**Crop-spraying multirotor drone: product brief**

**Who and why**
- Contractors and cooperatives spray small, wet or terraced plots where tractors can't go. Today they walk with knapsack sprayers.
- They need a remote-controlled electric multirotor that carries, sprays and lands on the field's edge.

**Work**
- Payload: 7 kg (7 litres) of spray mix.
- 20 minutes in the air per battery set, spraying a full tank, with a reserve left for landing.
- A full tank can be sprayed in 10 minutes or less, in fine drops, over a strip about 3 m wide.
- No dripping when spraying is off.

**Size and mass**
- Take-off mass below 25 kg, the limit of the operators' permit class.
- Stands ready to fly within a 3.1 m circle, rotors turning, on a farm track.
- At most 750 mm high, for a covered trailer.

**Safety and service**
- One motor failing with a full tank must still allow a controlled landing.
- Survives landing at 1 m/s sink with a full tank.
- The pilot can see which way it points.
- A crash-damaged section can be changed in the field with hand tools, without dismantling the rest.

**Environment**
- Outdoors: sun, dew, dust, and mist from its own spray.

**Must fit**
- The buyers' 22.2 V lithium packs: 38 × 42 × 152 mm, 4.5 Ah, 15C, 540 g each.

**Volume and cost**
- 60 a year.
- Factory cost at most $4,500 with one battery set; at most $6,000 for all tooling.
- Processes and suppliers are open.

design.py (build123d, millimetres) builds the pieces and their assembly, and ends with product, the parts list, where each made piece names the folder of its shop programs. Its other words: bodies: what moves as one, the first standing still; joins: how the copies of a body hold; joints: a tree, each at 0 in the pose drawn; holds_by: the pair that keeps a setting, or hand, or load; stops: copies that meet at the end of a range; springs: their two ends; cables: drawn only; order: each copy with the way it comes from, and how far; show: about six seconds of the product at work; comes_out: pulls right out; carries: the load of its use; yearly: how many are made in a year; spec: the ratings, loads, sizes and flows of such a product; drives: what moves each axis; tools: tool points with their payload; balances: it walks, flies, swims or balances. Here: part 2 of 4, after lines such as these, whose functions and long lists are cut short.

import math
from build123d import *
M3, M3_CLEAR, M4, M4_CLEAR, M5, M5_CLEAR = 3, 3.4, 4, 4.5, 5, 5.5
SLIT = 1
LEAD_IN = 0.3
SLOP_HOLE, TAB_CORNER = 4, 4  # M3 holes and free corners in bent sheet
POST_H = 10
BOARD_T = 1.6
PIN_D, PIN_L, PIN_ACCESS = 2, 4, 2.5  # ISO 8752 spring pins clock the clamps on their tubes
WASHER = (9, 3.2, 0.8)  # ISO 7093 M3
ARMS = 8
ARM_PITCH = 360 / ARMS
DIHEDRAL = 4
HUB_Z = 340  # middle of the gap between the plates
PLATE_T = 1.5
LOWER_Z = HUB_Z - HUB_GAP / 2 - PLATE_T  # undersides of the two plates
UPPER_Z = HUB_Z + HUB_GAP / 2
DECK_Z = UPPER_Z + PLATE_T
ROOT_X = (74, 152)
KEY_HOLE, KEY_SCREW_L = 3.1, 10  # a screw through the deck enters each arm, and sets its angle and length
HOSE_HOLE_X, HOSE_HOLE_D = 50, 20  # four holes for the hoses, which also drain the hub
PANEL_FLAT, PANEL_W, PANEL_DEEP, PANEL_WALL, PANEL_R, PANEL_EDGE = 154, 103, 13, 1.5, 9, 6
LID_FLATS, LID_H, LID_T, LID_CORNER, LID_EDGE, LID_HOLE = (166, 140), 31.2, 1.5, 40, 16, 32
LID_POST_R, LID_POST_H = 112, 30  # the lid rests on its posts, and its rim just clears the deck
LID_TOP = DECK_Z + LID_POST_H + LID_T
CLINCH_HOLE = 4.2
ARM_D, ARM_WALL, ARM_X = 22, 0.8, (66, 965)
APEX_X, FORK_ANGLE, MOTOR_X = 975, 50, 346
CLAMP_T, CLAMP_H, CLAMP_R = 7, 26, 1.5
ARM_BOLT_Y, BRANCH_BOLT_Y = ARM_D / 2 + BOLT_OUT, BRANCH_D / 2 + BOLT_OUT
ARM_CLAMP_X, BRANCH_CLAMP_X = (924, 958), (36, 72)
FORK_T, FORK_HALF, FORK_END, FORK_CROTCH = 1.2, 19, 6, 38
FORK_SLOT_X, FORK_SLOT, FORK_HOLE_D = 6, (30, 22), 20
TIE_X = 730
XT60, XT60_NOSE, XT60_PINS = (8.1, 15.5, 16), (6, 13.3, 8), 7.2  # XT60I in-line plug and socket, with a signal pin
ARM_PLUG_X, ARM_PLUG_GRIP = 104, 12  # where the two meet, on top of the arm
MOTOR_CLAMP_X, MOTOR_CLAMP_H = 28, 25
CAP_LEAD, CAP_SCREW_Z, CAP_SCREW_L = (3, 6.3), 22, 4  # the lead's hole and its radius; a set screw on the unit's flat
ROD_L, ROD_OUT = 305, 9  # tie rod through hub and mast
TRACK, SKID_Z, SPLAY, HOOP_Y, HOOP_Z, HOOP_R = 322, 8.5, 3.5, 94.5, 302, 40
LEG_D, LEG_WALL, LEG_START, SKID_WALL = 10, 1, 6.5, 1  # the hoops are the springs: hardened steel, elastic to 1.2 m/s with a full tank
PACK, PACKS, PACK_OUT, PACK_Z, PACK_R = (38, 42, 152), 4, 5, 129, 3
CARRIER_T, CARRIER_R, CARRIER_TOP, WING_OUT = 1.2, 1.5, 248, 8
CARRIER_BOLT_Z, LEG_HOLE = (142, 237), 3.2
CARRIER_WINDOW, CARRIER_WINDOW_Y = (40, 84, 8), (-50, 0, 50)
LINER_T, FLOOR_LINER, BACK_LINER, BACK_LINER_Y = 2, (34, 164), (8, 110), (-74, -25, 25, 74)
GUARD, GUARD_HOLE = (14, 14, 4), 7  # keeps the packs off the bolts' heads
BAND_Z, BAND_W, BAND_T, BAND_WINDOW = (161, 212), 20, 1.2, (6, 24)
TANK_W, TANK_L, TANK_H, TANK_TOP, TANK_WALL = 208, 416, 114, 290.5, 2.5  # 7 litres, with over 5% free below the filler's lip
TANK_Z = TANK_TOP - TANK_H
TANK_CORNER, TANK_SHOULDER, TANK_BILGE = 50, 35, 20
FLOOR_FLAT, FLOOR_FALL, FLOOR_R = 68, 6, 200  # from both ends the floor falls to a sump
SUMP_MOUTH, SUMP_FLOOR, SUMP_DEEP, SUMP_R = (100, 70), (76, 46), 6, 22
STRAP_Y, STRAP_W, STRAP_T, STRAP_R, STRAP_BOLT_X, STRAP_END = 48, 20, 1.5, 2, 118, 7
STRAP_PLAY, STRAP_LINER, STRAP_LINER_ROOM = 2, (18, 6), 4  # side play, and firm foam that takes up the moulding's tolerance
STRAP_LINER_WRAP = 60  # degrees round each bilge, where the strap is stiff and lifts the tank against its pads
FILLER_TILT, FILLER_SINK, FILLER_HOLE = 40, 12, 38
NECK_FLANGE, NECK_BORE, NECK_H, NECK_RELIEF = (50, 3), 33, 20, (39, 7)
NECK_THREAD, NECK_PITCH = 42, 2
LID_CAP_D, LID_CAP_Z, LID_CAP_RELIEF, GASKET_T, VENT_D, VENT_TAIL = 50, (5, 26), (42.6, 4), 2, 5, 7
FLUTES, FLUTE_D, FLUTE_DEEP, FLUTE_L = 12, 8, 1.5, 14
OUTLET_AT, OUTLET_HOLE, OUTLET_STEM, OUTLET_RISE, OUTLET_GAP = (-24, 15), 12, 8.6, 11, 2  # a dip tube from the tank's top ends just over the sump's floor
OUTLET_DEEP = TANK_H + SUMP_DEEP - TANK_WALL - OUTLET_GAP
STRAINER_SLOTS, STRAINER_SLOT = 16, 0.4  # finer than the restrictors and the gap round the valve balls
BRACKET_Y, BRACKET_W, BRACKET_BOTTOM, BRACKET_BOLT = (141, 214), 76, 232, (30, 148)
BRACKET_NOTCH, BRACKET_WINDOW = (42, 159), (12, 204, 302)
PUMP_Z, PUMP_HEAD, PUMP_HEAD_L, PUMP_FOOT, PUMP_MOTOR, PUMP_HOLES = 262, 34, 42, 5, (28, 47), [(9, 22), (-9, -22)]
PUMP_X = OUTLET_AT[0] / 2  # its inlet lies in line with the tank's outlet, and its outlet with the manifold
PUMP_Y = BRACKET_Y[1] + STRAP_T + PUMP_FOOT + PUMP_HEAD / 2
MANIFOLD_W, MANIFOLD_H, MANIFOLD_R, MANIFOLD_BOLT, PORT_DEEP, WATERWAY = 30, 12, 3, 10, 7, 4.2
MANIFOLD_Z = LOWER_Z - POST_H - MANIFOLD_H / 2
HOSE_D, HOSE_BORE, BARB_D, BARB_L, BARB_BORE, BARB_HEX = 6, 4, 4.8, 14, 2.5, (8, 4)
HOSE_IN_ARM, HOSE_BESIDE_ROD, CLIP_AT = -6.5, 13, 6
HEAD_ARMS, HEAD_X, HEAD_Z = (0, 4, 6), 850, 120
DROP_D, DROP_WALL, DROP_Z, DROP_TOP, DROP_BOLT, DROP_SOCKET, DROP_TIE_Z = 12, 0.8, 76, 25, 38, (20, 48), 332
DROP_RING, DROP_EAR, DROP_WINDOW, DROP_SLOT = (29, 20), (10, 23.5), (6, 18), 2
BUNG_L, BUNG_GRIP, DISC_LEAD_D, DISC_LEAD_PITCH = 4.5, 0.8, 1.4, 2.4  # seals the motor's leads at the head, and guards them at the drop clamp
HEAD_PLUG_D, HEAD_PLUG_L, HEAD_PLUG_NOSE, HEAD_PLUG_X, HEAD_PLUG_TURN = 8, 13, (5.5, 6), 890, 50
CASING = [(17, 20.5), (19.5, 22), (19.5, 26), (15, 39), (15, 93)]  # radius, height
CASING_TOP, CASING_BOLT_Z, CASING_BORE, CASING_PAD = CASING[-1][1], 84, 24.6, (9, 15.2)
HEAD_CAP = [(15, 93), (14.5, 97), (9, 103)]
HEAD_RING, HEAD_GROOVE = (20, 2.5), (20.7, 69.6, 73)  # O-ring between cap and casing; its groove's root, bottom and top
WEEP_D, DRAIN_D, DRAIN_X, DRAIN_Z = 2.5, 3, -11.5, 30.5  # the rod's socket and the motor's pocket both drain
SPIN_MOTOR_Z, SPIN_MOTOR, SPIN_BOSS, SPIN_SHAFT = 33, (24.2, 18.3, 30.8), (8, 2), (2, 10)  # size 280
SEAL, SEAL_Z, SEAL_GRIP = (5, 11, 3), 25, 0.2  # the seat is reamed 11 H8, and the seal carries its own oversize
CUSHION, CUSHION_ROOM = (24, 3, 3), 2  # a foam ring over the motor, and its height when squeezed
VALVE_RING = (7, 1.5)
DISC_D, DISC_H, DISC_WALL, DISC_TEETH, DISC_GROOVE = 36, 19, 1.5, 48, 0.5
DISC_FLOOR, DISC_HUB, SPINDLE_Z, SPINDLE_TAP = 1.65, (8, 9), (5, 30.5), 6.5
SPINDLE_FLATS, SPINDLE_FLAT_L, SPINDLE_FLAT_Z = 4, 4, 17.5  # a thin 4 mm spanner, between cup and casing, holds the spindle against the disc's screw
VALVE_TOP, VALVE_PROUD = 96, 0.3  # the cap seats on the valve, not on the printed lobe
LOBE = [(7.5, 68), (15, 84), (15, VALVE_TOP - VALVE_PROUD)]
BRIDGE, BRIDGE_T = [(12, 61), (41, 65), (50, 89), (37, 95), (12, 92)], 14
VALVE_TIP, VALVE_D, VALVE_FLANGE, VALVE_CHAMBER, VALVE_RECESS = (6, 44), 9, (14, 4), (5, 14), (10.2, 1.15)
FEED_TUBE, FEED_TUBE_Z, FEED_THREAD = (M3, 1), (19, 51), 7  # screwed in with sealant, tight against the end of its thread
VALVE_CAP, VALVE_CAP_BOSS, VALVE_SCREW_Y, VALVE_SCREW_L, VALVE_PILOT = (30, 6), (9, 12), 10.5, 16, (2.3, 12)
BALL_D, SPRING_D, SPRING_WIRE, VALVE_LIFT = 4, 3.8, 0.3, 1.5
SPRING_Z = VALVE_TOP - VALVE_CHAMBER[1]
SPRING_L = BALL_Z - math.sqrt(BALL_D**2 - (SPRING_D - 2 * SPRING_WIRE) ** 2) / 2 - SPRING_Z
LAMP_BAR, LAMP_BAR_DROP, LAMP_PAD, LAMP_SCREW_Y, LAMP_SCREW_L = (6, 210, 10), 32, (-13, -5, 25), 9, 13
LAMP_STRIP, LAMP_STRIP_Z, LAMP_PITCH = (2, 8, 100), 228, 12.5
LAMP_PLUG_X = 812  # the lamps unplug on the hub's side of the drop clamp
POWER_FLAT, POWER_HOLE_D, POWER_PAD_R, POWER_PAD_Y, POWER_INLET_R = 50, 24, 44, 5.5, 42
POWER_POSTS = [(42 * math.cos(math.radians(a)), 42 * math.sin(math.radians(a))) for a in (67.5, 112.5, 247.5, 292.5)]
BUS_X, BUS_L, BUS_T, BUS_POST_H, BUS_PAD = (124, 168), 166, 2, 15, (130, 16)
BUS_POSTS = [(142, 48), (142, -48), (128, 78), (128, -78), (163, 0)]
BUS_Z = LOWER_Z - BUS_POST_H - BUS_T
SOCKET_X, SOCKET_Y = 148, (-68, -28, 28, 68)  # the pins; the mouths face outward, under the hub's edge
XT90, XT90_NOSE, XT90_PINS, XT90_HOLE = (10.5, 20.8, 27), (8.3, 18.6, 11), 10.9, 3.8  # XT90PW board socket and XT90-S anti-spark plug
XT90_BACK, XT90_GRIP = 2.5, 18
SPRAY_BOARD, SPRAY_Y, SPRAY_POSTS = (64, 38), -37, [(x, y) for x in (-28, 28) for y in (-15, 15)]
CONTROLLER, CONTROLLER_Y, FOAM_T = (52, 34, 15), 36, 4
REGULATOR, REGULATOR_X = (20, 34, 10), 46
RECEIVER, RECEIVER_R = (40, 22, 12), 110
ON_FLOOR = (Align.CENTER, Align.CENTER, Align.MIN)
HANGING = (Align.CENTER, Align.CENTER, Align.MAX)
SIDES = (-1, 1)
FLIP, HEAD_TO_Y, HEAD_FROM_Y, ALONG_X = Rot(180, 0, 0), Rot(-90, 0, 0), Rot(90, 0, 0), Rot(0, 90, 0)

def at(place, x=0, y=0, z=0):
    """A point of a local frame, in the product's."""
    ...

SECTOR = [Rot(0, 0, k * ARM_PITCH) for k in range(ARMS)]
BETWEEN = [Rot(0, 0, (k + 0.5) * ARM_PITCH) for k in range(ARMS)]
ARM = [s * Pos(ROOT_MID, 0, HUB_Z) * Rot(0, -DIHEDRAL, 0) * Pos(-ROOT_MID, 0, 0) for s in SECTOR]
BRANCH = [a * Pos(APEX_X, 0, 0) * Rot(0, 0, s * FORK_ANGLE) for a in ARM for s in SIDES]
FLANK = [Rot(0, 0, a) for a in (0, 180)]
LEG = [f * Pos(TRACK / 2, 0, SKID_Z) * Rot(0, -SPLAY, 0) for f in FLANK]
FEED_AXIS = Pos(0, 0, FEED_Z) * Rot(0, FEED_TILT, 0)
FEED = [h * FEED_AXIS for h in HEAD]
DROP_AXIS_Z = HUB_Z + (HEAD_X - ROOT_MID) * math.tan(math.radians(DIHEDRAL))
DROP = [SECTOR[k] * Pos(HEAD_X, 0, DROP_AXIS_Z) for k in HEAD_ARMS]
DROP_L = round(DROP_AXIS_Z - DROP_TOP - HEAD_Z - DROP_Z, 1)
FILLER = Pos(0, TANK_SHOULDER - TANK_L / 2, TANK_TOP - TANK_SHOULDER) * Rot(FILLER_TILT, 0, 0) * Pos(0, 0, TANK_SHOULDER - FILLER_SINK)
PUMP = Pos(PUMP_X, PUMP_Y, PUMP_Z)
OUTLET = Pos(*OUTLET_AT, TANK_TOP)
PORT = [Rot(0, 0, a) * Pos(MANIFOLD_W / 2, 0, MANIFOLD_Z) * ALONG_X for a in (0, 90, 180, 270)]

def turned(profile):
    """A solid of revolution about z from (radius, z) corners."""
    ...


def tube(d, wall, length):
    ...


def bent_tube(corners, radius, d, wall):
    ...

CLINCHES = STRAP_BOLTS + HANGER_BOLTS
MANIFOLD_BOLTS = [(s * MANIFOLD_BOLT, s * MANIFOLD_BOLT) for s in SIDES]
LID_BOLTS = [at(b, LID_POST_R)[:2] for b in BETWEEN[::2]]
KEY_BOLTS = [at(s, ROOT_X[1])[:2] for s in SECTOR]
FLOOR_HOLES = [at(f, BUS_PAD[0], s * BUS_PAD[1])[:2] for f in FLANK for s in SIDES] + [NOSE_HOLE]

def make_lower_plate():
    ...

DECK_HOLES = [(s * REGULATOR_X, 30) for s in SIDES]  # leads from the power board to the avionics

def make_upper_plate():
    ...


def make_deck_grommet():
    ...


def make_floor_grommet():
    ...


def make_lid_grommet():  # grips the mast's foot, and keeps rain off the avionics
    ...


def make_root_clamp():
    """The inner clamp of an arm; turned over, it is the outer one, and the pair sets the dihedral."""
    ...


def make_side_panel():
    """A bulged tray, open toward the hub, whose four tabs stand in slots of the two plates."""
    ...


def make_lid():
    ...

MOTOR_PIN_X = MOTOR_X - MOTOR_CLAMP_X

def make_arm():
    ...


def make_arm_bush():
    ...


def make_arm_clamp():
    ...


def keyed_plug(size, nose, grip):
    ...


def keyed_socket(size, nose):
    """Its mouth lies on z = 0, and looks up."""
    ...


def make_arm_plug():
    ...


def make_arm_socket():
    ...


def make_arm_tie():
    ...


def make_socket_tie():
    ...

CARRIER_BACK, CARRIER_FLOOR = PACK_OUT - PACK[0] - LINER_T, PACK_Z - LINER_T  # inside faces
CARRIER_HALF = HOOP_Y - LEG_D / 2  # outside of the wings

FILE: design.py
def make_battery_carrier():
    """A back wall with a floor and two wings bent outward, in the frame of its legs."""
    t, r = CARRIER_T, CARRIER_R
    flat_y, flat_z = CARRIER_HALF - t - r, CARRIER_FLOOR + r
    with BuildPart() as carrier:
        with BuildSketch(Plane.XY.offset(flat_z)):
            for grow, mode in ((t, Mode.ADD), (0, Mode.SUBTRACT)):
                with Locations((CARRIER_BACK - grow, 0)):
                    RectangleRounded(4 * PACK[0], 2 * (CARRIER_HALF - t + grow), r + grow, align=(Align.MIN, Align.CENTER), mode=mode)
        extrude(amount=CARRIER_TOP - flat_z)
        with BuildSketch(Plane.XZ):
            for grow, mode in ((t, Mode.ADD), (0, Mode.SUBTRACT)):
                with Locations((CARRIER_BACK - grow, CARRIER_FLOOR - grow)):
                    RectangleRounded(4 * PACK[0], PACK[0], r + grow, align=(Align.MIN, Align.MIN), mode=mode)
            with Locations((0, flat_z)):
                Rectangle(8 * PACK[0], PACK[2], align=(Align.CENTER, Align.MIN), mode=Mode.SUBTRACT)
        extrude(amount=flat_y, both=True)
        split(bisect_by=Plane.YZ.offset(WING_OUT), keep=Keep.BOTTOM)
        fillet(carrier.edges().filter_by(lambda e: abs(e.center().X - WING_OUT) < 0.01 and abs(e.length - t) < 0.01), TAB_CORNER)
        with Locations(*[(CARRIER_BACK + r + BAND_WINDOW[0], s * (flat_y - BAND_WINDOW[0] + 10), z) for s in SIDES for z in BAND_Z]):
            Box(20, 20, BAND_WINDOW[1], align=(Align.MAX, Align.CENTER, Align.CENTER), mode=Mode.SUBTRACT)
        with BuildSketch(Plane.YZ.offset(CARRIER_BACK)):
            with Locations(*[(y, (flat_z + CARRIER_TOP) / 2) for y in CARRIER_WINDOW_Y]):
                RectangleRounded(*CARRIER_WINDOW)
        extrude(amount=2 * t, both=True, mode=Mode.SUBTRACT)
        with Locations(*[Pos(0, 0, z) * HEAD_TO_Y for z in CARRIER_BOLT_Z]):
            Cylinder(SLOP_HOLE / 2, 4 * CARRIER_HALF, mode=Mode.SUBTRACT)
    return carrier.part


def make_floor_liner():
    return case((*FLOOR_LINER, LINER_T))


def make_back_liner():
    return case((*BACK_LINER, LINER_T))


def make_bolt_guard():
    with BuildPart() as guard:
        add(case(GUARD))
        Cylinder(GUARD_HOLE / 2, GUARD[2], align=ON_FLOOR, mode=Mode.SUBTRACT)
    return guard.part


def make_battery_pack():
    with BuildPart() as pack:
        Box(*PACK, align=ON_FLOOR)
        fillet(pack.edges(), PACK_R)
    return pack.part


def make_battery_strap():
    with BuildPart() as strap:
        with BuildSketch():
            with Locations(((CARRIER_BACK - CARRIER_T + PACK_OUT) / 2, 0)):
                for grow, mode in ((BAND_T, Mode.ADD), (0, Mode.SUBTRACT)):
                    RectangleRounded(PACK_OUT - CARRIER_BACK + CARRIER_T + 2 * grow, PACKS * PACK[1] + 2 * grow, PACK_R + grow, mode=mode)
        extrude(amount=BAND_W / 2, both=True)
    return strap.part


# ---------------------------------------------------------------- tank, pump and hoses

def tank_body(wall=0):
    """The tank's skin, or with a wall the room inside; the flat of its floor lies on z = 0."""
    fall, flare = math.radians(FLOOR_FALL), math.atan2(2 * SUMP_DEEP, SUMP_MOUTH[0] - SUMP_FLOOR[0])
    knee = FLOOR_FLAT - wall * math.tan(fall / 2)
    with BuildPart() as body:
        with BuildSketch(Plane.XY.offset(wall)):
            RectangleRounded(TANK_W - 2 * wall, TANK_L - 2 * wall, TANK_CORNER - wall)
        extrude(amount=TANK_H - 2 * wall)
        with BuildSketch(Plane.YZ) as side:
            half = [(knee, wall), (TANK_L, wall + (TANK_L - knee) * math.tan(fall)), (TANK_L, 2 * TANK_H)]
            Polygon(*half, *[(-y, z) for y, z in half[::-1]], align=None)
            fillet(side.vertices().group_by(Axis.Y)[0], FLOOR_R - wall)
        extrude(amount=TANK_W, both=True, mode=Mode.INTERSECT)
        fillet(body.faces().sort_by(Axis.Z)[-1].edges(), TANK_SHOULDER - wall)
        floor = body.faces().filter_by(lambda f: f.normal_at().Z < -0.9)
        fillet(floor.edges().filter_by(lambda e: abs(e.center().X) > 1 or abs(e.center().Y) > TANK_L / 2 - wall - 1), TANK_BILGE - wall)
        split(bisect_by=Plane(Pos(0, 0, -TANK_Z) * FILLER).offset(-wall), keep=Keep.BOTTOM)
        inset = wall * math.tan(flare / 2)
        for z, (wide, long), corner in ((wall - SUMP_DEEP, SUMP_FLOOR, SUMP_R - (SUMP_MOUTH[0] - SUMP_FLOOR[0]) / 2), (wall, SUMP_MOUTH, SUMP_R)):
            with BuildSketch(Plane.XY.offset(z)):
                RectangleRounded(wide - 2 * inset, long - 2 * inset, corner - inset)
        loft(ruled=True)
    return body.part


def make_tank():
    with BuildPart() as tank:
        add(tank_body())
        add(tank_body(TANK_WALL), mode=Mode.SUBTRACT)
        with Locations(Pos(0, 0, -TANK_Z) * FILLER):
            Cylinder(FILLER_HOLE / 2, 4 * TANK_WALL, mode=Mode.SUBTRACT)
        with Locations((*OUTLET_AT, TANK_H)):
            Cylinder(OUTLET_HOLE / 2, 4 * TANK_WALL, mode=Mode.SUBTRACT)
    return tank.part


STRAP_Z = TANK_Z - STRAP_LINER_ROOM
STRAP_HALF, STRAP_H, STRAP_BILGE = TANK_W / 2 + STRAP_PLAY, LOWER_Z - STRAP_Z, TANK_BILGE


def make_tank_strap():
    """A U with two ears; z = 0 is the face that the liner lies on."""
    t, end = STRAP_T, STRAP_BOLT_X + STRAP_END
    with BuildPart() as strap:
        with BuildSketch(Plane.XZ) as side:
            Polygon((0, -t), (STRAP_HALF + t, -t), (STRAP_HALF + t, STRAP_H - t), (end, STRAP_H - t), (end, STRAP_H), (STRAP_HALF, STRAP_H), (STRAP_HALF, 0), (0, 0), align=None)
            for corner, radius in (((STRAP_HALF + t, -t), STRAP_BILGE + t), ((STRAP_HALF, 0), STRAP_BILGE), ((STRAP_HALF + t, STRAP_H - t), STRAP_R), ((STRAP_HALF, STRAP_H), STRAP_R + t)):
                fillet(side.vertices().sort_by_distance(corner)[0], radius)
            mirror(about=Plane.YZ)
        extrude(amount=STRAP_W / 2, both=True)
        fillet(strap.edges().filter_by(Axis.Z).filter_by(lambda e: abs(e.center().X) > end - 0.01), TAB_CORNER)
        with Locations(*[(s * STRAP_BOLT_X, 0, STRAP_H) for s in SIDES]):
            Hole(SLOP_HOLE / 2)
    return strap.part


def make_strap_liner():  # a strip, as it lies in the strap
    (wide, thick), flat = STRAP_LINER, STRAP_HALF - STRAP_BILGE
    with BuildPart() as liner:
        Box(2 * flat, wide, thick, align=ON_FLOOR)
        for s in SIDES:
            with BuildSketch(Plane.YZ.offset(s * flat)):
                Rectangle(wide, thick, align=(Align.CENTER, Align.MIN))
            revolve(axis=Axis((s * flat, 0, STRAP_BILGE), (0, -s, 0)), revolution_arc=STRAP_LINER_WRAP)
    return liner.part


NECK_OUTSIDE = [(FILLER_HOLE / 2 - 0.6, -TANK_WALL), (FILLER_HOLE / 2 - 0.1, 0.5 - TANK_WALL), (FILLER_HOLE / 2 - 0.1, 0), (NECK_FLANGE[0] / 2, 0), (NECK_FLANGE[0] / 2, NECK_FLANGE[1]),
                (NECK_RELIEF[0] / 2, NECK_FLANGE[1]), (NECK_RELIEF[0] / 2, NECK_RELIEF[1]), (NECK_THREAD / 2, NECK_RELIEF[1]), (NECK_THREAD / 2, NECK_H - 1.3), (NECK_THREAD / 2 - 1.3, NECK_H)]


def make_filler_neck():  # spin-welded into the tank
    return turned(NECK_OUTSIDE + [(NECK_BORE / 2, NECK_H), (NECK_BORE / 2, -TANK_WALL)])


CAP_ROOF = NECK_H + GASKET_T - 0.6  # the foam gasket is squeezed by 30%
FLUTE_R = LID_CAP_D / 2 + FLUTE_D / 2 - FLUTE_DEEP


def make_filler_cap():
    (z0, z1), r, (relief_d, relief_w) = LID_CAP_Z, LID_CAP_D / 2, LID_CAP_RELIEF
    with BuildPart() as cap:
        add(turned([(NECK_THREAD / 2, z0), (r - 0.5, z0), (r, z0 + 0.5), (r, z1 - 2), (r - 2, z1), (VENT_D / 2, z1), (VENT_D / 2, CAP_ROOF),
                    (relief_d / 2, CAP_ROOF), (relief_d / 2, CAP_ROOF - relief_w), (NECK_THREAD / 2, CAP_ROOF - relief_w)]))
        with Locations((0, 0, z1)), PolarLocations(FLUTE_R, FLUTES):
            Cylinder(FLUTE_D / 2, FLUTE_L, align=HANGING, mode=Mode.SUBTRACT)
    return cap.part


def make_cap_gasket():
    return tube(NECK_THREAD, (NECK_THREAD - NECK_BORE) / 2 + 1, GASKET_T)


def make_vent_valve():  # its bill lets air into the tank and nothing out
    r, top = VENT_D / 2, LID_CAP_Z[1]
    return turned([(0, CAP_ROOF - 6), (0.6, CAP_ROOF - 6), (r + 0.6, CAP_ROOF - 1), (r + 0.6, CAP_ROOF), (r + 0.2, CAP_ROOF), (r + 0.2, top), (r + 1.5, top), (r + 1.5, top + 1.5),
                   (1.5, top + 1.5), (1.5, top + VENT_TAIL), (0.8, top + VENT_TAIL), (0.8, CAP_ROOF - 2), (0, CAP_ROOF - 5.5)])


def barb():
    step = BARB_L * 0.8 / 3
    teeth = [p for k in range(3) for p in ((BARB_D / 2, BARB_L - (3 - k) * step), (HOSE_BORE / 2 - 0.1, BARB_L - (2 - k) * step))]
    return turned([(BARB_BORE / 2, 0), (HOSE_BORE / 2, 0), (HOSE_BORE / 2, BARB_L * 0.2), *teeth, (BARB_BORE / 2, BARB_L)])


def make_hose_barb():  # screwed in with sealant
    with BuildPart() as fitting:
        with BuildSketch():
            RegularPolygon(BARB_HEX[0] / 2, 6, major_radius=False)
        extrude(amount=BARB_HEX[1])
        Cylinder(M5 / 2, 4.5, align=HANGING)
        Cylinder(BARB_BORE / 2, BARB_L, mode=Mode.SUBTRACT)
        with Locations((0, 0, BARB_HEX[1])):
            add(barb())
    return fitting.part


def make_outlet_bush():
    hole, stem = OUTLET_HOLE / 2, OUTLET_HOLE / 2 - 2
    return turned([(stem, 2), (hole + 2, 2), (hole + 2, 0), (hole, 0), (hole, -TANK_WALL), (hole + 1, -TANK_WALL), (hole, -TANK_WALL - 1.5), (stem, -TANK_WALL - 1.5)])


def make_outlet_elbow():  # its stem is the dip tube, and the slots in its foot the strainer
    with BuildPart() as elbow:
        with Locations((0, 0, 2)):
            Cylinder(OUTLET_STEM / 2, OUTLET_DEEP + 2, align=HANGING)
            Box(10, 10, OUTLET_RISE + 3, align=ON_FLOOR)
        with Locations((0, 0, -TANK_WALL - 1.5)):  # a bead keeps it in its bush
            Cone(OUTLET_STEM / 2, OUTLET_STEM / 2 + 0.5, 1.5, align=HANGING)
        with Locations((0, 0, OUTLET_RISE + 2)):
            Cylinder(2.5, OUTLET_DEEP + OUTLET_RISE + 1, align=HANGING, mode=Mode.SUBTRACT)
        with Locations((0, 0, -OUTLET_DEEP)), PolarLocations(OUTLET_STEM / 2, STRAINER_SLOTS):
            Box(5, STRAINER_SLOT, 3.5, align=ON_FLOOR, mode=Mode.SUBTRACT)
        with Locations(Pos(0, 0, OUTLET_RISE) * HEAD_TO_Y):
            Cylinder(BARB_BORE / 2, 5, align=ON_FLOOR, mode=Mode.SUBTRACT)
            with Locations((0, 0, 5)):
                add(barb())
    return elbow.part


def make_pump_bracket():
    """An angle that hangs ahead of the tank; z = 0 is the face against the lower plate."""
    t, r, (y0, y1), drop = STRAP_T, STRAP_R, BRACKET_Y, BRACKET_BOTTOM - LOWER_Z
    with BuildPart() as bracket:
        with BuildSketch(Plane.YZ) as side:
            Polygon((y0, -t), (y1, -t), (y1, drop), (y1 + t, drop), (y1 + t, 0), (y0, 0), align=None)
            fillet(side.vertices().sort_by_distance((y1, -t))[0], r)
            fillet(side.vertices().sort_by_distance((y1 + t, 0))[0], r + t)
        extrude(amount=BRACKET_W / 2, both=True)
        with Locations((0, BRACKET_NOTCH[1], 0)):  # clears the root bolts
            Box(BRACKET_NOTCH[0], BRACKET_W, 4 * t, align=(Align.CENTER, Align.MAX, Align.CENTER), mode=Mode.SUBTRACT)
        with Locations(*[(PUMP_X + s * PUMP_X, BRACKET_WINDOW[1], BRACKET_WINDOW[2] - LOWER_Z) for s in SIDES]):  # the hoses pass through the bend
            Box(BRACKET_WINDOW[0], BRACKET_W, BRACKET_W, align=(Align.CENTER, Align.MIN, Align.MIN), mode=Mode.SUBTRACT)
        with Locations(*[(s * BRACKET_BOLT[0], BRACKET_BOLT[1], 0) for s in SIDES]):
            Hole(SLOP_HOLE / 2)
        with Locations(*[Pos(PUMP_X + x, y1, PUMP_Z - LOWER_Z + z) * HEAD_TO_Y for x, z in PUMP_HOLES]):
            Cylinder(M3_CLEAR / 2, 4 * t, mode=Mode.SUBTRACT)
    return bracket.part


PUMP_PORTS, PUMP_WAY_Z = [Pos(-s * PUMP_X, 0, PUMP_HEAD / 2) for s in SIDES], 10.5  # inlet and outlet


def make_pump_body():  # the shaft runs along x
    half, (can_d, can_l) = PUMP_HEAD / 2, PUMP_MOTOR
    with BuildPart() as pump:
        Box(PUMP_HEAD_L, PUMP_HEAD, PUMP_HEAD)
        fillet(pump.edges().filter_by(Axis.X), 4)
        with BuildSketch(Plane.XZ.offset(half)):
            RectangleRounded(PUMP_HEAD, 54, 3)
            with Locations(*PUMP_HOLES):
                Circle(M3 / 2, mode=Mode.SUBTRACT)
        extrude(amount=PUMP_FOOT)
        with Locations(Pos(PUMP_HEAD_L / 2, 0, 0) * ALONG_X):
            Cylinder(can_d / 2, can_l, align=ON_FLOOR)
            with Locations((0, 0, 5)):
                Cylinder(can_d / 2 - 3, can_l - 10, align=ON_FLOOR, mode=Mode.SUBTRACT)
            with Locations((0, 0, -3)):
                Cylinder(1.02, can_l + 1, align=ON_FLOOR, mode=Mode.SUBTRACT)
                Cylinder(7, 6, align=HANGING, mode=Mode.SUBTRACT)
            with Locations((can_d / 2, 0, 8)):  # the can breathes and drains through a slot underneath
                Box(8, 2, 5, mode=Mode.SUBTRACT)
        Cylinder(12, 5, rotation=(0, 90, 0), mode=Mode.SUBTRACT)  # diaphragm chamber
        with Locations(Pos(0, 0, PUMP_WAY_Z) * ALONG_X):
            Cylinder(BARB_BORE / 2 + 0.25, 2 * abs(PUMP_X) + 2 * BARB_BORE, mode=Mode.SUBTRACT)
        with Locations(*PUMP_PORTS):
            Cylinder(BARB_BORE / 2, half - PUMP_WAY_Z, align=HANGING, mode=Mode.SUBTRACT)
            add(barb())
    return pump.part


def make_pump_rotor():  # armature, shaft and eccentric
    can_d, can_l = PUMP_MOTOR
    with BuildPart() as rotor:
        with Locations(Pos(PUMP_HEAD_L / 2, 0, 0) * ALONG_X):
            with Locations((0, 0, -6)):
                Cylinder(1, can_l + 3.9, align=ON_FLOOR)
            with Locations((0, 0, 5.1)):
                Cylinder(can_d / 2 - 3.4, can_l - 10.2, align=ON_FLOOR)
            with Locations((1.5, 0, -6)):
                Cylinder(4.5, 4)
    return rotor.part


def make_manifold():
    with BuildPart() as block:
        with BuildSketch():
            RectangleRounded(MANIFOLD_W, MANIFOLD_W, MANIFOLD_R)
            with Locations(*MANIFOLD_BOLTS):
                Circle(M3_CLEAR / 2, mode=Mode.SUBTRACT)
        extrude(amount=MANIFOLD_H / 2, both=True)
        with Locations(*[Pos(0, 0, -MANIFOLD_Z) * p for p in PORT]):
            Cylinder(WATERWAY / 2, MANIFOLD_W / 2 + WATERWAY, align=HANGING, mode=Mode.SUBTRACT)
            Cylinder(M5 / 2, PORT_DEEP, align=HANGING, mode=Mode.SUBTRACT)
    return block.part


HOSE_END = 1.5  # a hose stops this short of its barb's root
PORT_HOSE_X = MANIFOLD_W / 2 + BARB_HEX[1] + HOSE_END
VALVE_BARB_Z = VALVE_TOP + VALVE_CAP_BOSS[1]


def hose(corners, radius):
    return bent_tube(corners, radius, HOSE_D, (HOSE_D - HOSE_BORE) / 2)


def pump_hose(x, y, z):
    """From a port of the pump, between the front hoop and the lower plate, to a barb that points forward."""
    over = (HOOP_Z + LEG_D / 2 + LOWER_Z) / 2 - 1
    return hose([(x, PUMP_Y, PUMP_Z + PUMP_HEAD / 2 + HOSE_END), (x, PUMP_Y, over), (x, 72, over), (x, 48, z), (x, y, z)], 16)


def make_suction_hose():
    return pump_hose(*at(OUTLET, 0, 5 + HOSE_END, OUTLET_RISE))


def make_pressure_hose():
    return pump_hose(0, PORT_HOSE_X, MANIFOLD_Z)


def make_feed_hose():
    """From the manifold up into the arm, out under the fork, back to the drop rod and in an arc to the head."""
    turn, loop, under, rod, tight = APEX_X + FORK_SLOT_X + 1, -37, -19, HEAD_X + HOSE_BESIDE_ROD, 15
    return hose([(PORT_HOSE_X, 0, MANIFOLD_Z), (HOSE_HOLE_X - 4, 0, MANIFOLD_Z), at(ARM[0], HOSE_HOLE_X + 6, 0, HOSE_IN_ARM), at(ARM[0], turn, 0, HOSE_IN_ARM), at(ARM[0], turn, 0, loop),
                 at(ARM[0], turn - 26, 0, loop), at(ARM[0], turn - 70, 0, under), (rod, 0, DROP_AXIS_Z + under - 4), (rod, 0, 316), at(FEED[0], z=150), at(FEED[0], z=VALVE_BARB_Z + HOSE_END)],
                [tight] * 4 + [40, 60, tight, 40, 30])


def make_hose_clip():
    with BuildPart() as clip:
        with BuildSketch():
            Circle(HOSE_D / 2 + 0.5)
            Rectangle(HOSE_D / 2 + 2.5, 2.5, align=(Align.MIN, Align.CENTER))
            Circle(HOSE_D / 2 - 0.1, mode=Mode.SUBTRACT)
        extrude(amount=2, both=True)
    return clip.part


# ---------------------------------------------------------------- spray heads

DROP_HOLES = (CASING_BOLT_Z - DROP_Z, DROP_L - (DROP_BOLT - DROP_TOP))
DROP_EAR_Z = DROP_EAR[1] - DROP_EAR[0] / 2
DROP_BORE = DROP_D + 0.3


def make_drop_rod():
    with BuildPart() as rod:
        add(tube(DROP_D, DROP_WALL, DROP_L))
        with Locations(*[Pos(0, 0, z) * HEAD_TO_Y for z in DROP_HOLES]):
            Cylinder(LEG_HOLE / 2, 2 * DROP_D, mode=Mode.SUBTRACT)
    return rod.part


def make_drop_clamp():
    """A pinch ring, pinned on the sloping arm, with a plumb socket for the rod."""
    sloped = Rot(0, -DIHEDRAL, 0)
    with BuildPart() as part:
        with Locations(sloped):
            Cylinder(DROP_RING[0] / 2, DROP_RING[1], rotation=(0, 90, 0))
            Box(DROP_EAR[0], DROP_EAR[0], DROP_EAR[1], align=ON_FLOOR)
        Cylinder(DROP_SOCKET[0] / 2 - 0.5, DROP_SOCKET[1], align=HANGING)
        with Locations(Pos(0, 0, -DROP_BOLT) * HEAD_TO_Y):
            Cylinder(4, DROP_SOCKET[0])
            Cylinder(M3_CLEAR / 2, DROP_SOCKET[0], mode=Mode.SUBTRACT)
        with Locations((LAMP_PAD[0], 0, -LAMP_BAR_DROP)):  # on the tail arm the lamp bar is screwed here
            Box(LAMP_PAD[1] - LAMP_PAD[0], LAMP_PAD[2], LAMP_BAR[2], align=(Align.MIN, Align.CENTER, Align.CENTER))
            with Locations(*[Pos(0, s * LAMP_SCREW_Y, 0) * ALONG_X for s in SIDES]):
                Cylinder(VALVE_PILOT[0] / 2, LAMP_PAD[1] - LAMP_PAD[0], align=ON_FLOOR, mode=Mode.SUBTRACT)
        with Locations(sloped):
            Cylinder(ARM_D / 2, 2 * DROP_RING[1], rotation=(0, 90, 0), mode=Mode.SUBTRACT)
            Cylinder(PIN_D / 2, DROP_TOP, align=HANGING, mode=Mode.SUBTRACT)  # the pin is driven up through the socket
            Box(2 * DROP_RING[1], SLIT, DROP_RING[0], align=ON_FLOOR, mode=Mode.SUBTRACT)
            with Locations(Pos(0, 0, DROP_EAR_Z) * HEAD_TO_Y):
                Cylinder(M3_CLEAR / 2, DROP_RING[0], mode=Mode.SUBTRACT)
        with Locations((0, 0, -DROP_TOP)):
            Cylinder(DROP_BORE / 2, DROP_SOCKET[1], align=HANGING, mode=Mode.SUBTRACT)
            Cylinder(DROP_D / 2 - DROP_WALL, DROP_TOP - DROP_RING[0] / 2, align=ON_FLOOR, mode=Mode.SUBTRACT)
        with Locations(Pos(0, 0, -DROP_WINDOW[1]) * ALONG_X):  # the motor's leads enter here
            Cylinder(DROP_WINDOW[0] / 2, DROP_RING[1], align=ON_FLOOR, mode=Mode.SUBTRACT)
        chamfer(part.edges().group_by(Axis.Z)[0], 0.5)
        with Locations((0, 0, -DROP_WINDOW[1])):  # a slot lets the leads out with their plug on
            Box(DROP_RING[1], DROP_SLOT, DROP_SOCKET[1], align=(Align.MIN, Align.CENTER, Align.MAX), mode=Mode.SUBTRACT)
    return part.part


def make_lead_bung():
    with BuildPart() as bung:
        Cylinder((DROP_WINDOW[0] + BUNG_GRIP) / 2, BUNG_L, align=HANGING)
        chamfer(bung.edges().sort_by(Axis.Z)[0], 0.5)
        with Locations(*[(0, s * DISC_LEAD_PITCH / 2) for s in SIDES]):
            Cylinder(DISC_LEAD_D / 2, BUNG_L, align=HANGING, mode=Mode.SUBTRACT)
    return bung.part


def head_plug_nose():
    with BuildSketch() as nose:
        Circle(HEAD_PLUG_NOSE[0] / 2)
        with Locations((HEAD_PLUG_NOSE[0] / 2, 0)):  # the flat keys it
            Rectangle(1.2, HEAD_PLUG_D, mode=Mode.SUBTRACT)
    return nose.sketch


def make_head_plug():
    with BuildPart() as plug:
        Cylinder(HEAD_PLUG_D / 2, HEAD_PLUG_L, align=ON_FLOOR)
        chamfer(plug.edges().sort_by(Axis.Z)[-1], 1)
        extrude(head_plug_nose(), amount=-HEAD_PLUG_NOSE[1])
    return plug.part


def make_head_socket():
    with BuildPart() as socket:
        Cylinder(HEAD_PLUG_D / 2, HEAD_PLUG_L, align=HANGING)
        chamfer(socket.edges().sort_by(Axis.Z)[0], 1)
        extrude(head_plug_nose(), amount=-HEAD_PLUG_NOSE[1], mode=Mode.SUBTRACT)
    return socket.part


def make_lamp_bar():
    with BuildPart() as bar:
        Box(*LAMP_BAR, align=(Align.MAX, Align.CENTER, Align.CENTER))
        fillet(bar.edges().filter_by(Axis.Y), 1)
        with Locations(*[Pos(0, s * LAMP_SCREW_Y, 0) * ALONG_X for s in SIDES]):
            Cylinder(LEG_HOLE / 2, LAMP_BAR[0], align=HANGING, mode=Mode.SUBTRACT)
    return bar.part


def make_lamp_strip():
    """It follows the rod's round, with a row of lamps on its back."""
    (thick, wide, long), r = LAMP_STRIP, DROP_D / 2 + 0.05
    with BuildPart() as strip:
        with BuildSketch():
            Circle(r + thick / 2)
            Circle(r, mode=Mode.SUBTRACT)
            Rectangle(DROP_D, wide, align=(Align.MIN, Align.CENTER), mode=Mode.INTERSECT)
        extrude(amount=long)
        with Locations(*[(r + thick, 0, (n + 0.5) * LAMP_PITCH) for n in range(round(long / LAMP_PITCH))]):
            Box(0.7 * thick, wide / 2, wide / 2, align=(Align.MAX, Align.CENTER, Align.CENTER))
    return strip.part


def spin_motor_outline(grow=0):
    with BuildSketch() as outline:
        Circle(SPIN_MOTOR[0] / 2 + grow)
        Rectangle(2 * SPIN_MOTOR[0], SPIN_MOTOR[1] + 2 * grow, mode=Mode.INTERSECT)
    return outline.sketch


SPIN_MOTOR_TOP = SPIN_MOTOR_Z + SPIN_MOTOR[2]
VALVE_OUTSIDE = [(VALVE_TIP[0] / 2, VALVE_TIP[1]), (VALVE_D / 2, LOBE[0][1]), (VALVE_D / 2, VALVE_TOP - VALVE_FLANGE[1]), (VALVE_FLANGE[0] / 2, VALVE_TOP - VALVE_FLANGE[1]), (VALVE_FLANGE[0] / 2, VALVE_TOP)]


def make_head_casing():
    """The motor's barrel with its flared skirt, bridged to the slanted lobe that holds the valve."""
    with BuildPart() as casing:
        add(turned([(0, CASING[0][1]), *CASING, (0, CASING_TOP)]))
        add(FEED_AXIS * turned([(0, LOBE[0][1]), *LOBE, (0, LOBE[-1][1])]))
        with BuildPart() as bridge:
            with BuildSketch(Plane.XZ):
                Polygon(*BRIDGE, align=None)
            extrude(amount=BRIDGE_T / 2, both=True)
            fillet(bridge.edges(), 3)
            split(bisect_by=Plane(FEED_AXIS).offset(VALVE_TOP - 1), keep=Keep.BOTTOM)
        with Locations(Pos(0, 0, CASING_BOLT_Z) * HEAD_TO_Y):
            Cylinder(CASING_PAD[0] / 2, 2 * CASING_PAD[1])
            Cylinder(M3_CLEAR / 2, 2 * CASING_PAD[1], mode=Mode.SUBTRACT)
        with BuildSketch(Plane.XY.offset(SPIN_MOTOR_Z)):
            add(spin_motor_outline(0.15))
        extrude(amount=SPIN_MOTOR[2], mode=Mode.SUBTRACT)
        add(turned([(0, SPIN_MOTOR_TOP - 4), (CASING_BORE / 2, SPIN_MOTOR_TOP - 4), (CASING_BORE / 2, CASING_TOP - 0.5), (CASING_BORE / 2 + 0.5, CASING_TOP), (0, CASING_TOP)]), mode=Mode.SUBTRACT)
        Cylinder(SPIN_BOSS[0] / 2 + 0.15, SPIN_MOTOR_Z, align=ON_FLOOR, mode=Mode.SUBTRACT)
        add(turned([(0, CASING[0][1]), (SEAL[1] / 2 + 0.5, CASING[0][1]), (SEAL[1] / 2, CASING[0][1] + 1.5), (SEAL[1] / 2, SEAL_Z + SEAL[2]), (0, SEAL_Z + SEAL[2] + 0.3 * SEAL[1])]), mode=Mode.SUBTRACT)
        with Locations((DRAIN_X, 0, 0)):
            Cylinder(DRAIN_D / 2, SPIN_MOTOR_Z + DRAIN_D, align=ON_FLOOR, mode=Mode.SUBTRACT)
        with Locations(Pos(0, 0, DRAIN_Z) * ALONG_X):  # what passes the seal runs off before it reaches the motor
            Cylinder(DRAIN_D / 2 - 0.25, -DRAIN_X, align=HANGING, mode=Mode.SUBTRACT)
        with Locations(Pos(0, 0, DROP_Z) * ALONG_X):
            Cylinder(WEEP_D / 2, CASING_BORE, align=HANGING, mode=Mode.SUBTRACT)
        with Locations(FEED_AXIS):
            add(turned([(0, FEED_TUBE_Z[0]), (FEED_TUBE[0] / 2 + 0.3, FEED_TUBE_Z[0]), (FEED_TUBE[0] / 2 + 0.3, VALVE_TIP[1] - 1), (VALVE_D / 2 + 0.15, VALVE_TIP[1] - 1),
                        *[(r + 0.15, z) for r, z in VALVE_OUTSIDE[2:]], (0, VALVE_TOP)]), mode=Mode.SUBTRACT)
            with Locations(*[(0, s * VALVE_SCREW_Y, VALVE_TOP) for s in SIDES]):
                Cylinder(VALVE_PILOT[0] / 2, VALVE_PILOT[1], align=HANGING, mode=Mode.SUBTRACT)
    return casing.part


def make_head_cap():
    """Seals the casing with an O-ring and a floor bored for the lead bung, takes the rod, and presses a foam ring down on the motor with its skirt."""
    r, skirt, top, (root, low, high) = CASING_BORE / 2 - 0.15, SPIN_MOTOR_TOP + CUSHION_ROOM, HEAD_CAP[-1][1], HEAD_GROOVE
    bung, floor = DROP_WINDOW[0] / 2, DROP_Z - BUNG_L
    with BuildPart() as cap:
        add(turned([(r - 2.8, skirt), (r - 0.5, skirt), (r, skirt + 0.5), (r, low), (root / 2, low), (root / 2, high), (r, high), (r, CASING_TOP), *HEAD_CAP,
                    (DROP_BORE / 2 + 0.5, top), (DROP_BORE / 2, top - 0.5), (DROP_BORE / 2, DROP_Z), (bung, DROP_Z), (bung, floor), (DROP_BORE / 2, floor), (r - 2.8, skirt + 2.5)]))
        with Locations(Pos(0, 0, CASING_BOLT_Z) * HEAD_TO_Y):
            Cylinder(M3_CLEAR / 2, 2 * CASING_BORE, mode=Mode.SUBTRACT)
        with Locations(Pos(-bung - 1, 0, DROP_Z) * ALONG_X):
            Cylinder(WEEP_D / 2, CASING_BORE, align=HANGING, mode=Mode.SUBTRACT)
    return cap.part


def make_disc_motor():  # its face lies on z = 0, the shaft points down
    cap = 6
    with BuildPart() as motor:
        with BuildSketch():
            add(spin_motor_outline())
        extrude(amount=SPIN_MOTOR[2] - cap)
        with BuildSketch(Plane.XY.offset(SPIN_MOTOR[2] - cap)):
            add(spin_motor_outline(-0.5))
        extrude(amount=cap)
        Cylinder(SPIN_BOSS[0] / 2, SPIN_BOSS[1], align=HANGING)
        Cylinder(SPIN_SHAFT[0] / 2 + 0.02, 2 * SPIN_MOTOR[2] - 4, mode=Mode.SUBTRACT)
        with Locations((0, 0, 2)):
            Cylinder(8, SPIN_MOTOR[2] - cap - 3, align=ON_FLOOR, mode=Mode.SUBTRACT)
        with Locations(*[(s * 8, 0, SPIN_MOTOR[2]) for s in SIDES]):
            Box(0.4, 2.4, 3, align=ON_FLOOR)
    return motor.part


def make_disc_armature():
    r = SPIN_SHAFT[0] / 2
    return turned([(0, -SPIN_SHAFT[1]), (r - 0.2, -SPIN_SHAFT[1]), (r, 0.2 - SPIN_SHAFT[1]), (r, 2.1), (7.7, 2.1), (7.7, SPIN_MOTOR[2] - 7.1), (r, SPIN_MOTOR[2] - 7.1), (r, SPIN_MOTOR[2] - 2.2), (0, SPIN_MOTOR[2] - 2.2)])


def make_motor_cushion():
    return tube(*CUSHION)


def make_disc_seal():  # its lip is drawn as the spindle opens it
    lip, r, high = SEAL[0] / 2 + 0.02, (SEAL[1] + SEAL_GRIP) / 2, SEAL[2]
    return turned([(lip, 0), (lip + 0.8, 0), (lip + 1, high - 1), (r - 1, high - 1), (r - 1, 0), (r, 0), (r, high), (lip + 0.4, high)])


SPINDLE_BORE, SPINDLE_BORE_Z = SPIN_SHAFT[0] + 0.05, SPIN_MOTOR_Z - SPIN_SHAFT[1]
SPINDLE_DRILL, SPINDLE_DRILL_Z = M3 - 0.5, SPINDLE_Z[0] + SPINDLE_TAP + 2

def make_disc_spindle():  # bonded on the motor's shaft; the seal runs on it
    r, (z0, z1), tap_z = SEAL[0] / 2, SPINDLE_Z, SPINDLE_Z[0] + SPINDLE_TAP
    with BuildPart() as spindle:
        add(turned([(M3 / 2, z0), (r - LEAD_IN, z0), (r, z0 + LEAD_IN), (r, z1 - LEAD_IN), (r - LEAD_IN, z1), (SPINDLE_BORE / 2 + LEAD_IN, z1), (SPINDLE_BORE / 2, z1 - LEAD_IN), (SPINDLE_BORE / 2, SPINDLE_BORE_Z),
                    (0, SPINDLE_BORE_Z - 0.4), (0, SPINDLE_DRILL_Z + 0.5), (SPINDLE_DRILL / 2, SPINDLE_DRILL_Z), (SPINDLE_DRILL / 2, tap_z), (M3 / 2, tap_z)]))
        with Locations((0, 0, SPINDLE_FLAT_Z)), PolarLocations(SPINDLE_FLATS / 2, 2):
            Box(r, 2 * r, SPINDLE_FLAT_L, align=(Align.MIN, Align.CENTER, Align.MIN), mode=Mode.SUBTRACT)
    return spindle.part


def make_spray_disc():
    """A conical cup, screwed under the spindle: the liquid climbs the grooves of its inside, and each groove feeds one pointed tooth of the rim."""
    r, w, hub, socket = DISC_D / 2, DISC_WALL, DISC_HUB[0] / 2, SEAL[0] / 2 + 0.15
    knee, rim, pitch = (r - 3 - w * 0.8, DISC_H - 7), (r - w, DISC_H - 1.6), math.pi * DISC_D / DISC_TEETH
    lean, notch = math.degrees(math.atan2(rim[0] - knee[0], rim[1] - knee[1])), pitch / math.sqrt(2)
    with BuildPart() as disc:
        add(turned([(M3_CLEAR / 2, DISC_FLOOR), (hub + 0.8, DISC_FLOOR), (r - 3, DISC_H - 8), (r, DISC_H - 2), (r, DISC_H), rim, knee, (hub + 1.5, 4.4),
                    (hub, 4.4), (hub, DISC_HUB[1]), (socket, DISC_HUB[1]), (socket, SPINDLE_Z[0]), (M3_CLEAR / 2, SPINDLE_Z[0])]))
        with Locations((0, 0, DISC_H)), PolarLocations(r - w / 2, DISC_TEETH):
            Box(2 * w, 0.97 * notch, 0.97 * notch, rotation=(45, 0, 0), mode=Mode.SUBTRACT)
        with PolarLocations(0, DISC_TEETH, 180 / DISC_TEETH), Locations(Pos(knee[0], 0, knee[1]) * Rot(0, lean, 45)):
            Box(math.sqrt(2) * DISC_GROOVE, math.sqrt(2) * DISC_GROOVE, math.dist(knee, rim) + 2 * w, align=ON_FLOOR, mode=Mode.SUBTRACT)
    return disc.part


VALVE_THREAD_Z, FEED_TUBE_L = VALVE_TIP[1] + FEED_THREAD, FEED_TUBE_Z[1] - FEED_TUBE_Z[0]


def make_valve_body():
    recess_z = VALVE_TOP - VALVE_RECESS[1]
    return turned([*VALVE_OUTSIDE, (VALVE_RECESS[0] / 2, VALVE_TOP), (VALVE_RECESS[0] / 2, recess_z), (VALVE_CHAMBER[0] / 2, recess_z), (VALVE_CHAMBER[0] / 2, SPRING_Z),
                   (BARB_BORE / 2, SPRING_Z), (BARB_BORE / 2, VALVE_THREAD_Z), (M3 / 2, VALVE_THREAD_Z), (M3 / 2, VALVE_TIP[1])])


VALVE_CAP_OUTSIDE = [(VALVE_CAP[0] / 2, VALVE_TOP), (VALVE_CAP[0] / 2, VALVE_TOP + VALVE_CAP[1] - 1), (VALVE_CAP[0] / 2 - 1, VALVE_TOP + VALVE_CAP[1]), (VALVE_CAP_BOSS[0] / 2 + 2.5, VALVE_TOP + VALVE_CAP[1]),
                     (VALVE_CAP_BOSS[0] / 2, VALVE_BARB_Z), (BARB_D / 2, VALVE_BARB_Z), (BARB_D / 2, VALVE_BARB_Z + BARB_L - 4), (HOSE_BORE / 2 - 0.1, VALVE_BARB_Z + BARB_L)]


def make_valve_cap():
    with BuildPart() as cap:
        add(turned([(BARB_BORE / 2, VALVE_TOP), *VALVE_CAP_OUTSIDE, (BARB_BORE / 2, VALVE_BARB_Z + BARB_L)]))
        with Locations(*[(0, s * VALVE_SCREW_Y, VALVE_TOP + VALVE_CAP[1]) for s in SIDES]):
            Hole(LEG_HOLE / 2)
    return cap.part


def make_feed_tube():  # its 1 mm bore is the restrictor
    return tube(*FEED_TUBE, FEED_TUBE_L)


def make_valve_spring():
    return tube(SPRING_D, SPRING_WIRE, SPRING_L)


def make_valve_ball():
    with BuildPart() as ball:
        Sphere(BALL_D / 2)
    return ball.part


def o_ring(bore, cord):
    with BuildPart() as ring:
        Torus((bore + cord) / 2, cord / 2)
    return ring.part


def make_valve_o_ring():
    return o_ring(*VALVE_RING)


def make_head_o_ring():
    return o_ring(*HEAD_RING)


# ---------------------------------------------------------------- boards and avionics

BOARD_HOLE = 3.2
BUS_LEAD_HOLE, ARM_LEAD_HOLE = 4.4, 3  # for an 8 AWG lead, and for one of 12 AWG


def make_power_board():
    with BuildPart() as board:
        with BuildSketch() as outline:
            RegularPolygon(POWER_FLAT, ARMS, major_radius=False, rotation=ARM_PITCH / 2)
            Circle(POWER_HOLE_D / 2, mode=Mode.SUBTRACT)
            with Locations(*POWER_POSTS):
                Circle(BOARD_HOLE / 2, mode=Mode.SUBTRACT)
            with Locations(*FLANK), PolarLocations(POWER_INLET_R, 2, -ARM_PITCH / 2, 2 * ARM_PITCH):
                Circle(BUS_LEAD_HOLE / 2, mode=Mode.SUBTRACT)
            with Locations(*SECTOR), Locations(*[(POWER_PAD_R, s * POWER_PAD_Y) for s in SIDES]):
                Circle(ARM_LEAD_HOLE / 2, mode=Mode.SUBTRACT)
        extrude(amount=BOARD_T)
    return board.part


def make_bus_board():
    with BuildPart() as board:
        with BuildSketch():
            with Locations((sum(BUS_X) / 2, 0)):
                RectangleRounded(BUS_X[1] - BUS_X[0], BUS_L, 3)
            with Locations(*BUS_POSTS):
                Circle(BOARD_HOLE / 2, mode=Mode.SUBTRACT)
            with Locations(*[(SOCKET_X, y + s * XT90_PINS / 2) for y in SOCKET_Y for s in SIDES]):
                Circle(XT90_HOLE / 2, mode=Mode.SUBTRACT)
            with Locations(*[(BUS_PAD[0], s * BUS_PAD[1]) for s in SIDES]):
                Circle(BUS_LEAD_HOLE / 2, mode=Mode.SUBTRACT)
        extrude(amount=BUS_T)
    return board.part


def make_spray_board():
    with BuildPart() as board:
        with BuildSketch():
            RectangleRounded(*SPRAY_BOARD, 3)
            with Locations(*SPRAY_POSTS):
                Circle(BOARD_HOLE / 2, mode=Mode.SUBTRACT)
        extrude(amount=BOARD_T)
    return board.part


XT90_MOUTH = Pos(XT90[2] - XT90_BACK, 0, XT90[0] / 2) * ALONG_X  # z points out of the socket


def make_battery_socket():
    """It lies on the board, with its two pins on x = 0."""
    with BuildPart() as socket:
        add(XT90_MOUTH * keyed_socket(XT90, XT90_NOSE))
        with Locations(*[(0, s * XT90_PINS / 2) for s in SIDES]):
            Cylinder(XT90_HOLE / 2 - 0.1, 2 * (BUS_T + 1.5))
    return socket.part


def make_battery_plug():
    return keyed_plug(XT90, XT90_NOSE, XT90_GRIP)


def case(size, radius=2):
    with BuildPart() as box:
        with BuildSketch():
            RectangleRounded(*size[:2], radius)
        extrude(amount=size[2])
    return box.part


def make_flight_controller():
    with BuildPart() as unit:
        add(case(CONTROLLER, 3))
        chamfer(unit.faces().sort_by(Axis.Z)[-1].edges(), 1)
        with Locations(*[(s * CONTROLLER[0] / 2, 0, CONTROLLER[2] / 2) for s in SIDES]):  # rows of sockets
            Box(4, 26, 8, mode=Mode.SUBTRACT)
    return unit.part


def make_controller_pad():
    return case((*CONTROLLER[:2], FOAM_T), 3)


def make_receiver():
    return case(RECEIVER)


def make_regulator():
    return case(REGULATOR)


# ---------------------------------------------------------------- standard fasteners

def screw(d, length, head, key):
    """head: (radius, height) corners from the bearing face up."""
    top = head[-1][1]
    with BuildPart() as part:
        add(turned([(0, -length), (d / 2 - 0.12 * d, -length), (d / 2, 0.12 * d - length), (d / 2, 0), *head, (0, top)]))
        with BuildSketch(Plane.XY.offset(top)):
            RegularPolygon(key / 2, 6, major_radius=False)
        extrude(amount=-0.55 * top, mode=Mode.SUBTRACT)
    return part.part


def make_cap_screw(length):
    return screw(M3, length, [(2.75, 0), (2.75, 2.7), (2.5, 3)], 2.5)


def make_stay_screw():
    return screw(M4, 10, [(3.5, 0), (3.5, 3.6), (3.15, 4)], 3)


def make_set_screw():
    with BuildPart() as part:
        add(turned([(0, -CAP_SCREW_L), (1.15, -CAP_SCREW_L), (M3 / 2, 0.36 - CAP_SCREW_L), (M3 / 2, 0), (0, 0)]))
        with BuildSketch():
            RegularPolygon(0.75, 6, major_radius=False)
        extrude(amount=-1.56, mode=Mode.SUBTRACT)
    return part.part


def make_spring_pin(length):  # drawn as its hole closes it; free, it is 2.3 across
    with BuildPart() as pin:
        Cylinder(PIN_D / 2, length, align=HANGING)
        chamfer(pin.edges().filter_by(GeomType.CIRCLE), 0.2)
        Cylinder(PIN_D / 2 - 0.4, length, align=HANGING, mode=Mode.SUBTRACT)
        Box(PIN_D, 0.24, length, align=(Align.MIN, Align.CENTER, Align.MAX), mode=Mode.SUBTRACT)
    return pin.part


def make_button_screw(length):
    return screw(M3, length, [(2.85, 0), (2.85, 0.25), (2.5, 0.8), (1.3, 1.65)], 2)


def make_tapping_screw(length):
    with BuildPart() as part:
        add(turned([(0, -length), (0.3, -length), (1.45, 2.3 - length), (1.45, 0), (2.75, 0), (2.75, 1.4), (1.8, 2.4), (0, 2.4)]))
        with Locations((0, 0, 2.4)), PolarLocations(0, 2, angular_range=180):
            Box(3, 0.7, 2.4, mode=Mode.SUBTRACT)
    return part.part


def hexagon(flats, high, bore, collar=0):
    with BuildPart() as part:
        with BuildSketch():
            RegularPolygon(flats / 2, 6, major_radius=False)
        extrude(amount=high)
        if collar:
            with Locations((0, 0, high)):
                Cone(0.47 * flats, 0.4 * flats, collar, align=ON_FLOOR)
        Cylinder(bore / 2, high + collar, align=ON_FLOOR, mode=Mode.SUBTRACT)
    return part.part


def make_lock_nut():
    return hexagon(5.5, 2.4, M3, 1.6)


def make_rod_nut():
    return hexagon(8, 4.7, M5, 1.5)


def make_post(high):
    return hexagon(5.5, high, M3)


def make_clinch_nut():
    return turned([(M3 / 2, -0.9), (CLINCH_HOLE / 2, -0.9), (CLINCH_HOLE / 2, 0), (3.15, 0), (3.15, 1.5), (M3 / 2, 1.5)])


def make_tie_rod():
    return turned([(0, -ROD_L), (1.9, -ROD_L), (M5 / 2, 0.6 - ROD_L), (M5 / 2, 0), (0, 0)])


def make_rod_washer():
    return tube(15, 4.85, 1)


def make_pinch_washer():
    return tube(WASHER[0], (WASHER[0] - WASHER[1]) / 2, WASHER[2])


# ---------------------------------------------------------------- places

def level(points, z, turn=Location()):
    return [Pos(x, y, z) * turn for x, y in points]


FLOOR_Z = LOWER_Z + PLATE_T  # upper face of the lower plate
ROOT_BOLTS = [at(sector, x, s * ARM_BOLT_Y)[:2] for sector in SECTOR for x in ROOT_X for s in SIDES]
FORK_HALF_H = CLAMP_H / 2 + FORK_T
SKID = [Pos(s * TRACK / 2, 0, SKID_Z) for s in (1, -1)]
PACK_PLACES = [leg * Pos(PACK_OUT - PACK[0] / 2, (n - (PACKS - 1) / 2) * PACK[1], PACK_Z) for leg in LEG for n in range(PACKS)]
SOCKETS = [f * Pos(SOCKET_X, y, BUS_Z + BUS_T) for f in FLANK for y in SOCKET_Y]
CARRIER_BOLTS = [leg * Pos(0, 0, z) * turn for leg in LEG for turn in (HEAD_TO_Y, HEAD_FROM_Y) for z in CARRIER_BOLT_Z]  # z points out along the bolt
CLIPS = [OUTLET * Pos(0, 5, OUTLET_RISE) * HEAD_TO_Y, *[PUMP * p for p in PUMP_PORTS], *[p * Pos(0, 0, BARB_HEX[1]) for p in PORT], *[f * Pos(0, 0, VALVE_BARB_Z) for f in FEED]]
RECEIVER_PLACE = BETWEEN[1] * Pos(RECEIVER_R, 0, DECK_Z)
TO_HUB = Rot(0, -90, 0)  # turns z inward along a tube
ARM_PLUG_Z = (ARM_D + XT60[0]) / 2
ARM_PLUGS = [a * Pos(ARM_PLUG_X, 0, ARM_PLUG_Z) * TO_HUB for a in ARM]
HEAD_PLUG_TIES = [ARM[k] * Pos(HEAD_PLUG_X, 0, 0) * Rot(HEAD_PLUG_TURN, 0, 0) for k in HEAD_ARMS] + [ARM[HEAD_ARMS[-1]] * Pos(LAMP_PLUG_X, 0, 0) * Rot(-HEAD_PLUG_TURN, 0, 0)]  # the last is the tail lamps'
HEAD_PLUGS = [t * Pos(0, 0, -(ARM_D + HEAD_PLUG_D) / 2) * TO_HUB for t in HEAD_PLUG_TIES]
CLAMP_PINS = [a * Pos(ARM_CLAMP_X[0], 0, CLAMP_H / 2) for a in ARM] + [b * Pos(x, 0, high / 2) for x, high in ((BRANCH_CLAMP_X[1], CLAMP_H), (MOTOR_PIN_X, MOTOR_CLAMP_H)) for b in BRANCH]
PINCH = [d * Rot(0, -DIHEDRAL, 0) * Pos(0, 0, DROP_EAR_Z) * turn * Pos(0, 0, DROP_EAR[0] / 2) for turn in (HEAD_TO_Y, HEAD_FROM_Y) for d in DROP]  # the bolts' sides, then the nuts'
BUNG_X = DROP_SOCKET[0] / 2 - 0.3
LAMP = DROP[-1] * Pos(LAMP_PAD[0], 0, -LAMP_BAR_DROP)
FRONT_LEGS = [leg * Pos(0, s * HOOP_Y, 0) for leg, s in zip(LEG, (1, -1))]

if __name__ == "__main__":
    cap_screw = {n: make_cap_screw(n) for n in (10, 20, 25, 35, 50)}
    button_screw = {n: make_button_screw(n) for n in (6, 8, KEY_SCREW_L, 16, 30)}
    lock_nut, post, regulator = make_lock_nut(), make_post(POST_H), make_regulator()

    def copies(piece, places):
        return [place * piece for place in places]

    assembly = Compound(children=[
        Pos(0, 0, LOWER_Z) * make_lower_plate(),  # Lower plate-1
        Pos(0, 0, UPPER_Z) * make_upper_plate(),  # Upper plate-1
        *copies(make_deck_grommet(), level(DECK_HOLES, DECK_Z)),  # Deck grommet
        *copies(make_floor_grommet(), level(FLOOR_HOLES, FLOOR_Z)),  # Floor grommet
        *copies(make_root_clamp(), [s * Pos(x, 0, HUB_Z) * Rot(0, turn, 0) for s in SECTOR for x, turn in zip(ROOT_X, (0, 180))]),  # Root clamp
        *copies(cap_screw[50], level(ROOT_BOLTS, DECK_Z)),  # Root bolt
        *copies(lock_nut, level(ROOT_BOLTS, LOWER_Z, FLIP)),  # Root nut
        *copies(button_screw[KEY_SCREW_L], level(KEY_BOLTS, DECK_Z)),  # Key screw, thread lock
        *copies(make_clinch_nut(), level(CLINCHES, FLOOR_Z)),  # Clinch nut
        *copies(make_side_panel(), [b * Pos(PANEL_FLAT, 0, HUB_Z) for b in BETWEEN]),  # Side panel
        Pos(0, 0, LID_TOP - LID_H) * make_lid(),  # Lid-1
        Pos(0, 0, LID_TOP) * make_lid_grommet(),  # Lid grommet-1
        *copies(make_post(LID_POST_H), level(LID_BOLTS, DECK_Z)),  # Lid post
        *copies(button_screw[6], level(LID_BOLTS, UPPER_Z, FLIP) + level(LID_BOLTS, LID_TOP)),  # Lid screw
        *copies(make_arm(), [a * Pos(ARM_X[0], 0, 0) * ALONG_X for a in ARM]),  # Arm
        *copies(make_arm_bush(), [a * Pos(x, 0, 0) * Rot(0, s * 90, 0) for a in ARM for x, s in zip(ARM_X, SIDES)]),  # Arm bush
        *copies(make_arm_tie(), [a * Pos(TIE_X, 0, 0) for a in ARM]),  # Arm tie
        *copies(make_arm_socket(), ARM_PLUGS),  # Arm socket
        *copies(make_arm_plug(), ARM_PLUGS),  # Arm plug
        *copies(make_socket_tie(), [a * Pos(ARM_PLUG_X + XT60[2] / 2, 0, 0) * FLIP for a in ARM]),  # Socket tie
        *copies(make_spring_pin(PIN_L), CLAMP_PINS),  # Clamp pin
        *copies(make_arm_clamp(), [a * Pos(x, 0, 0) for a in ARM for x in ARM_CLAMP_X]),  # Arm clamp
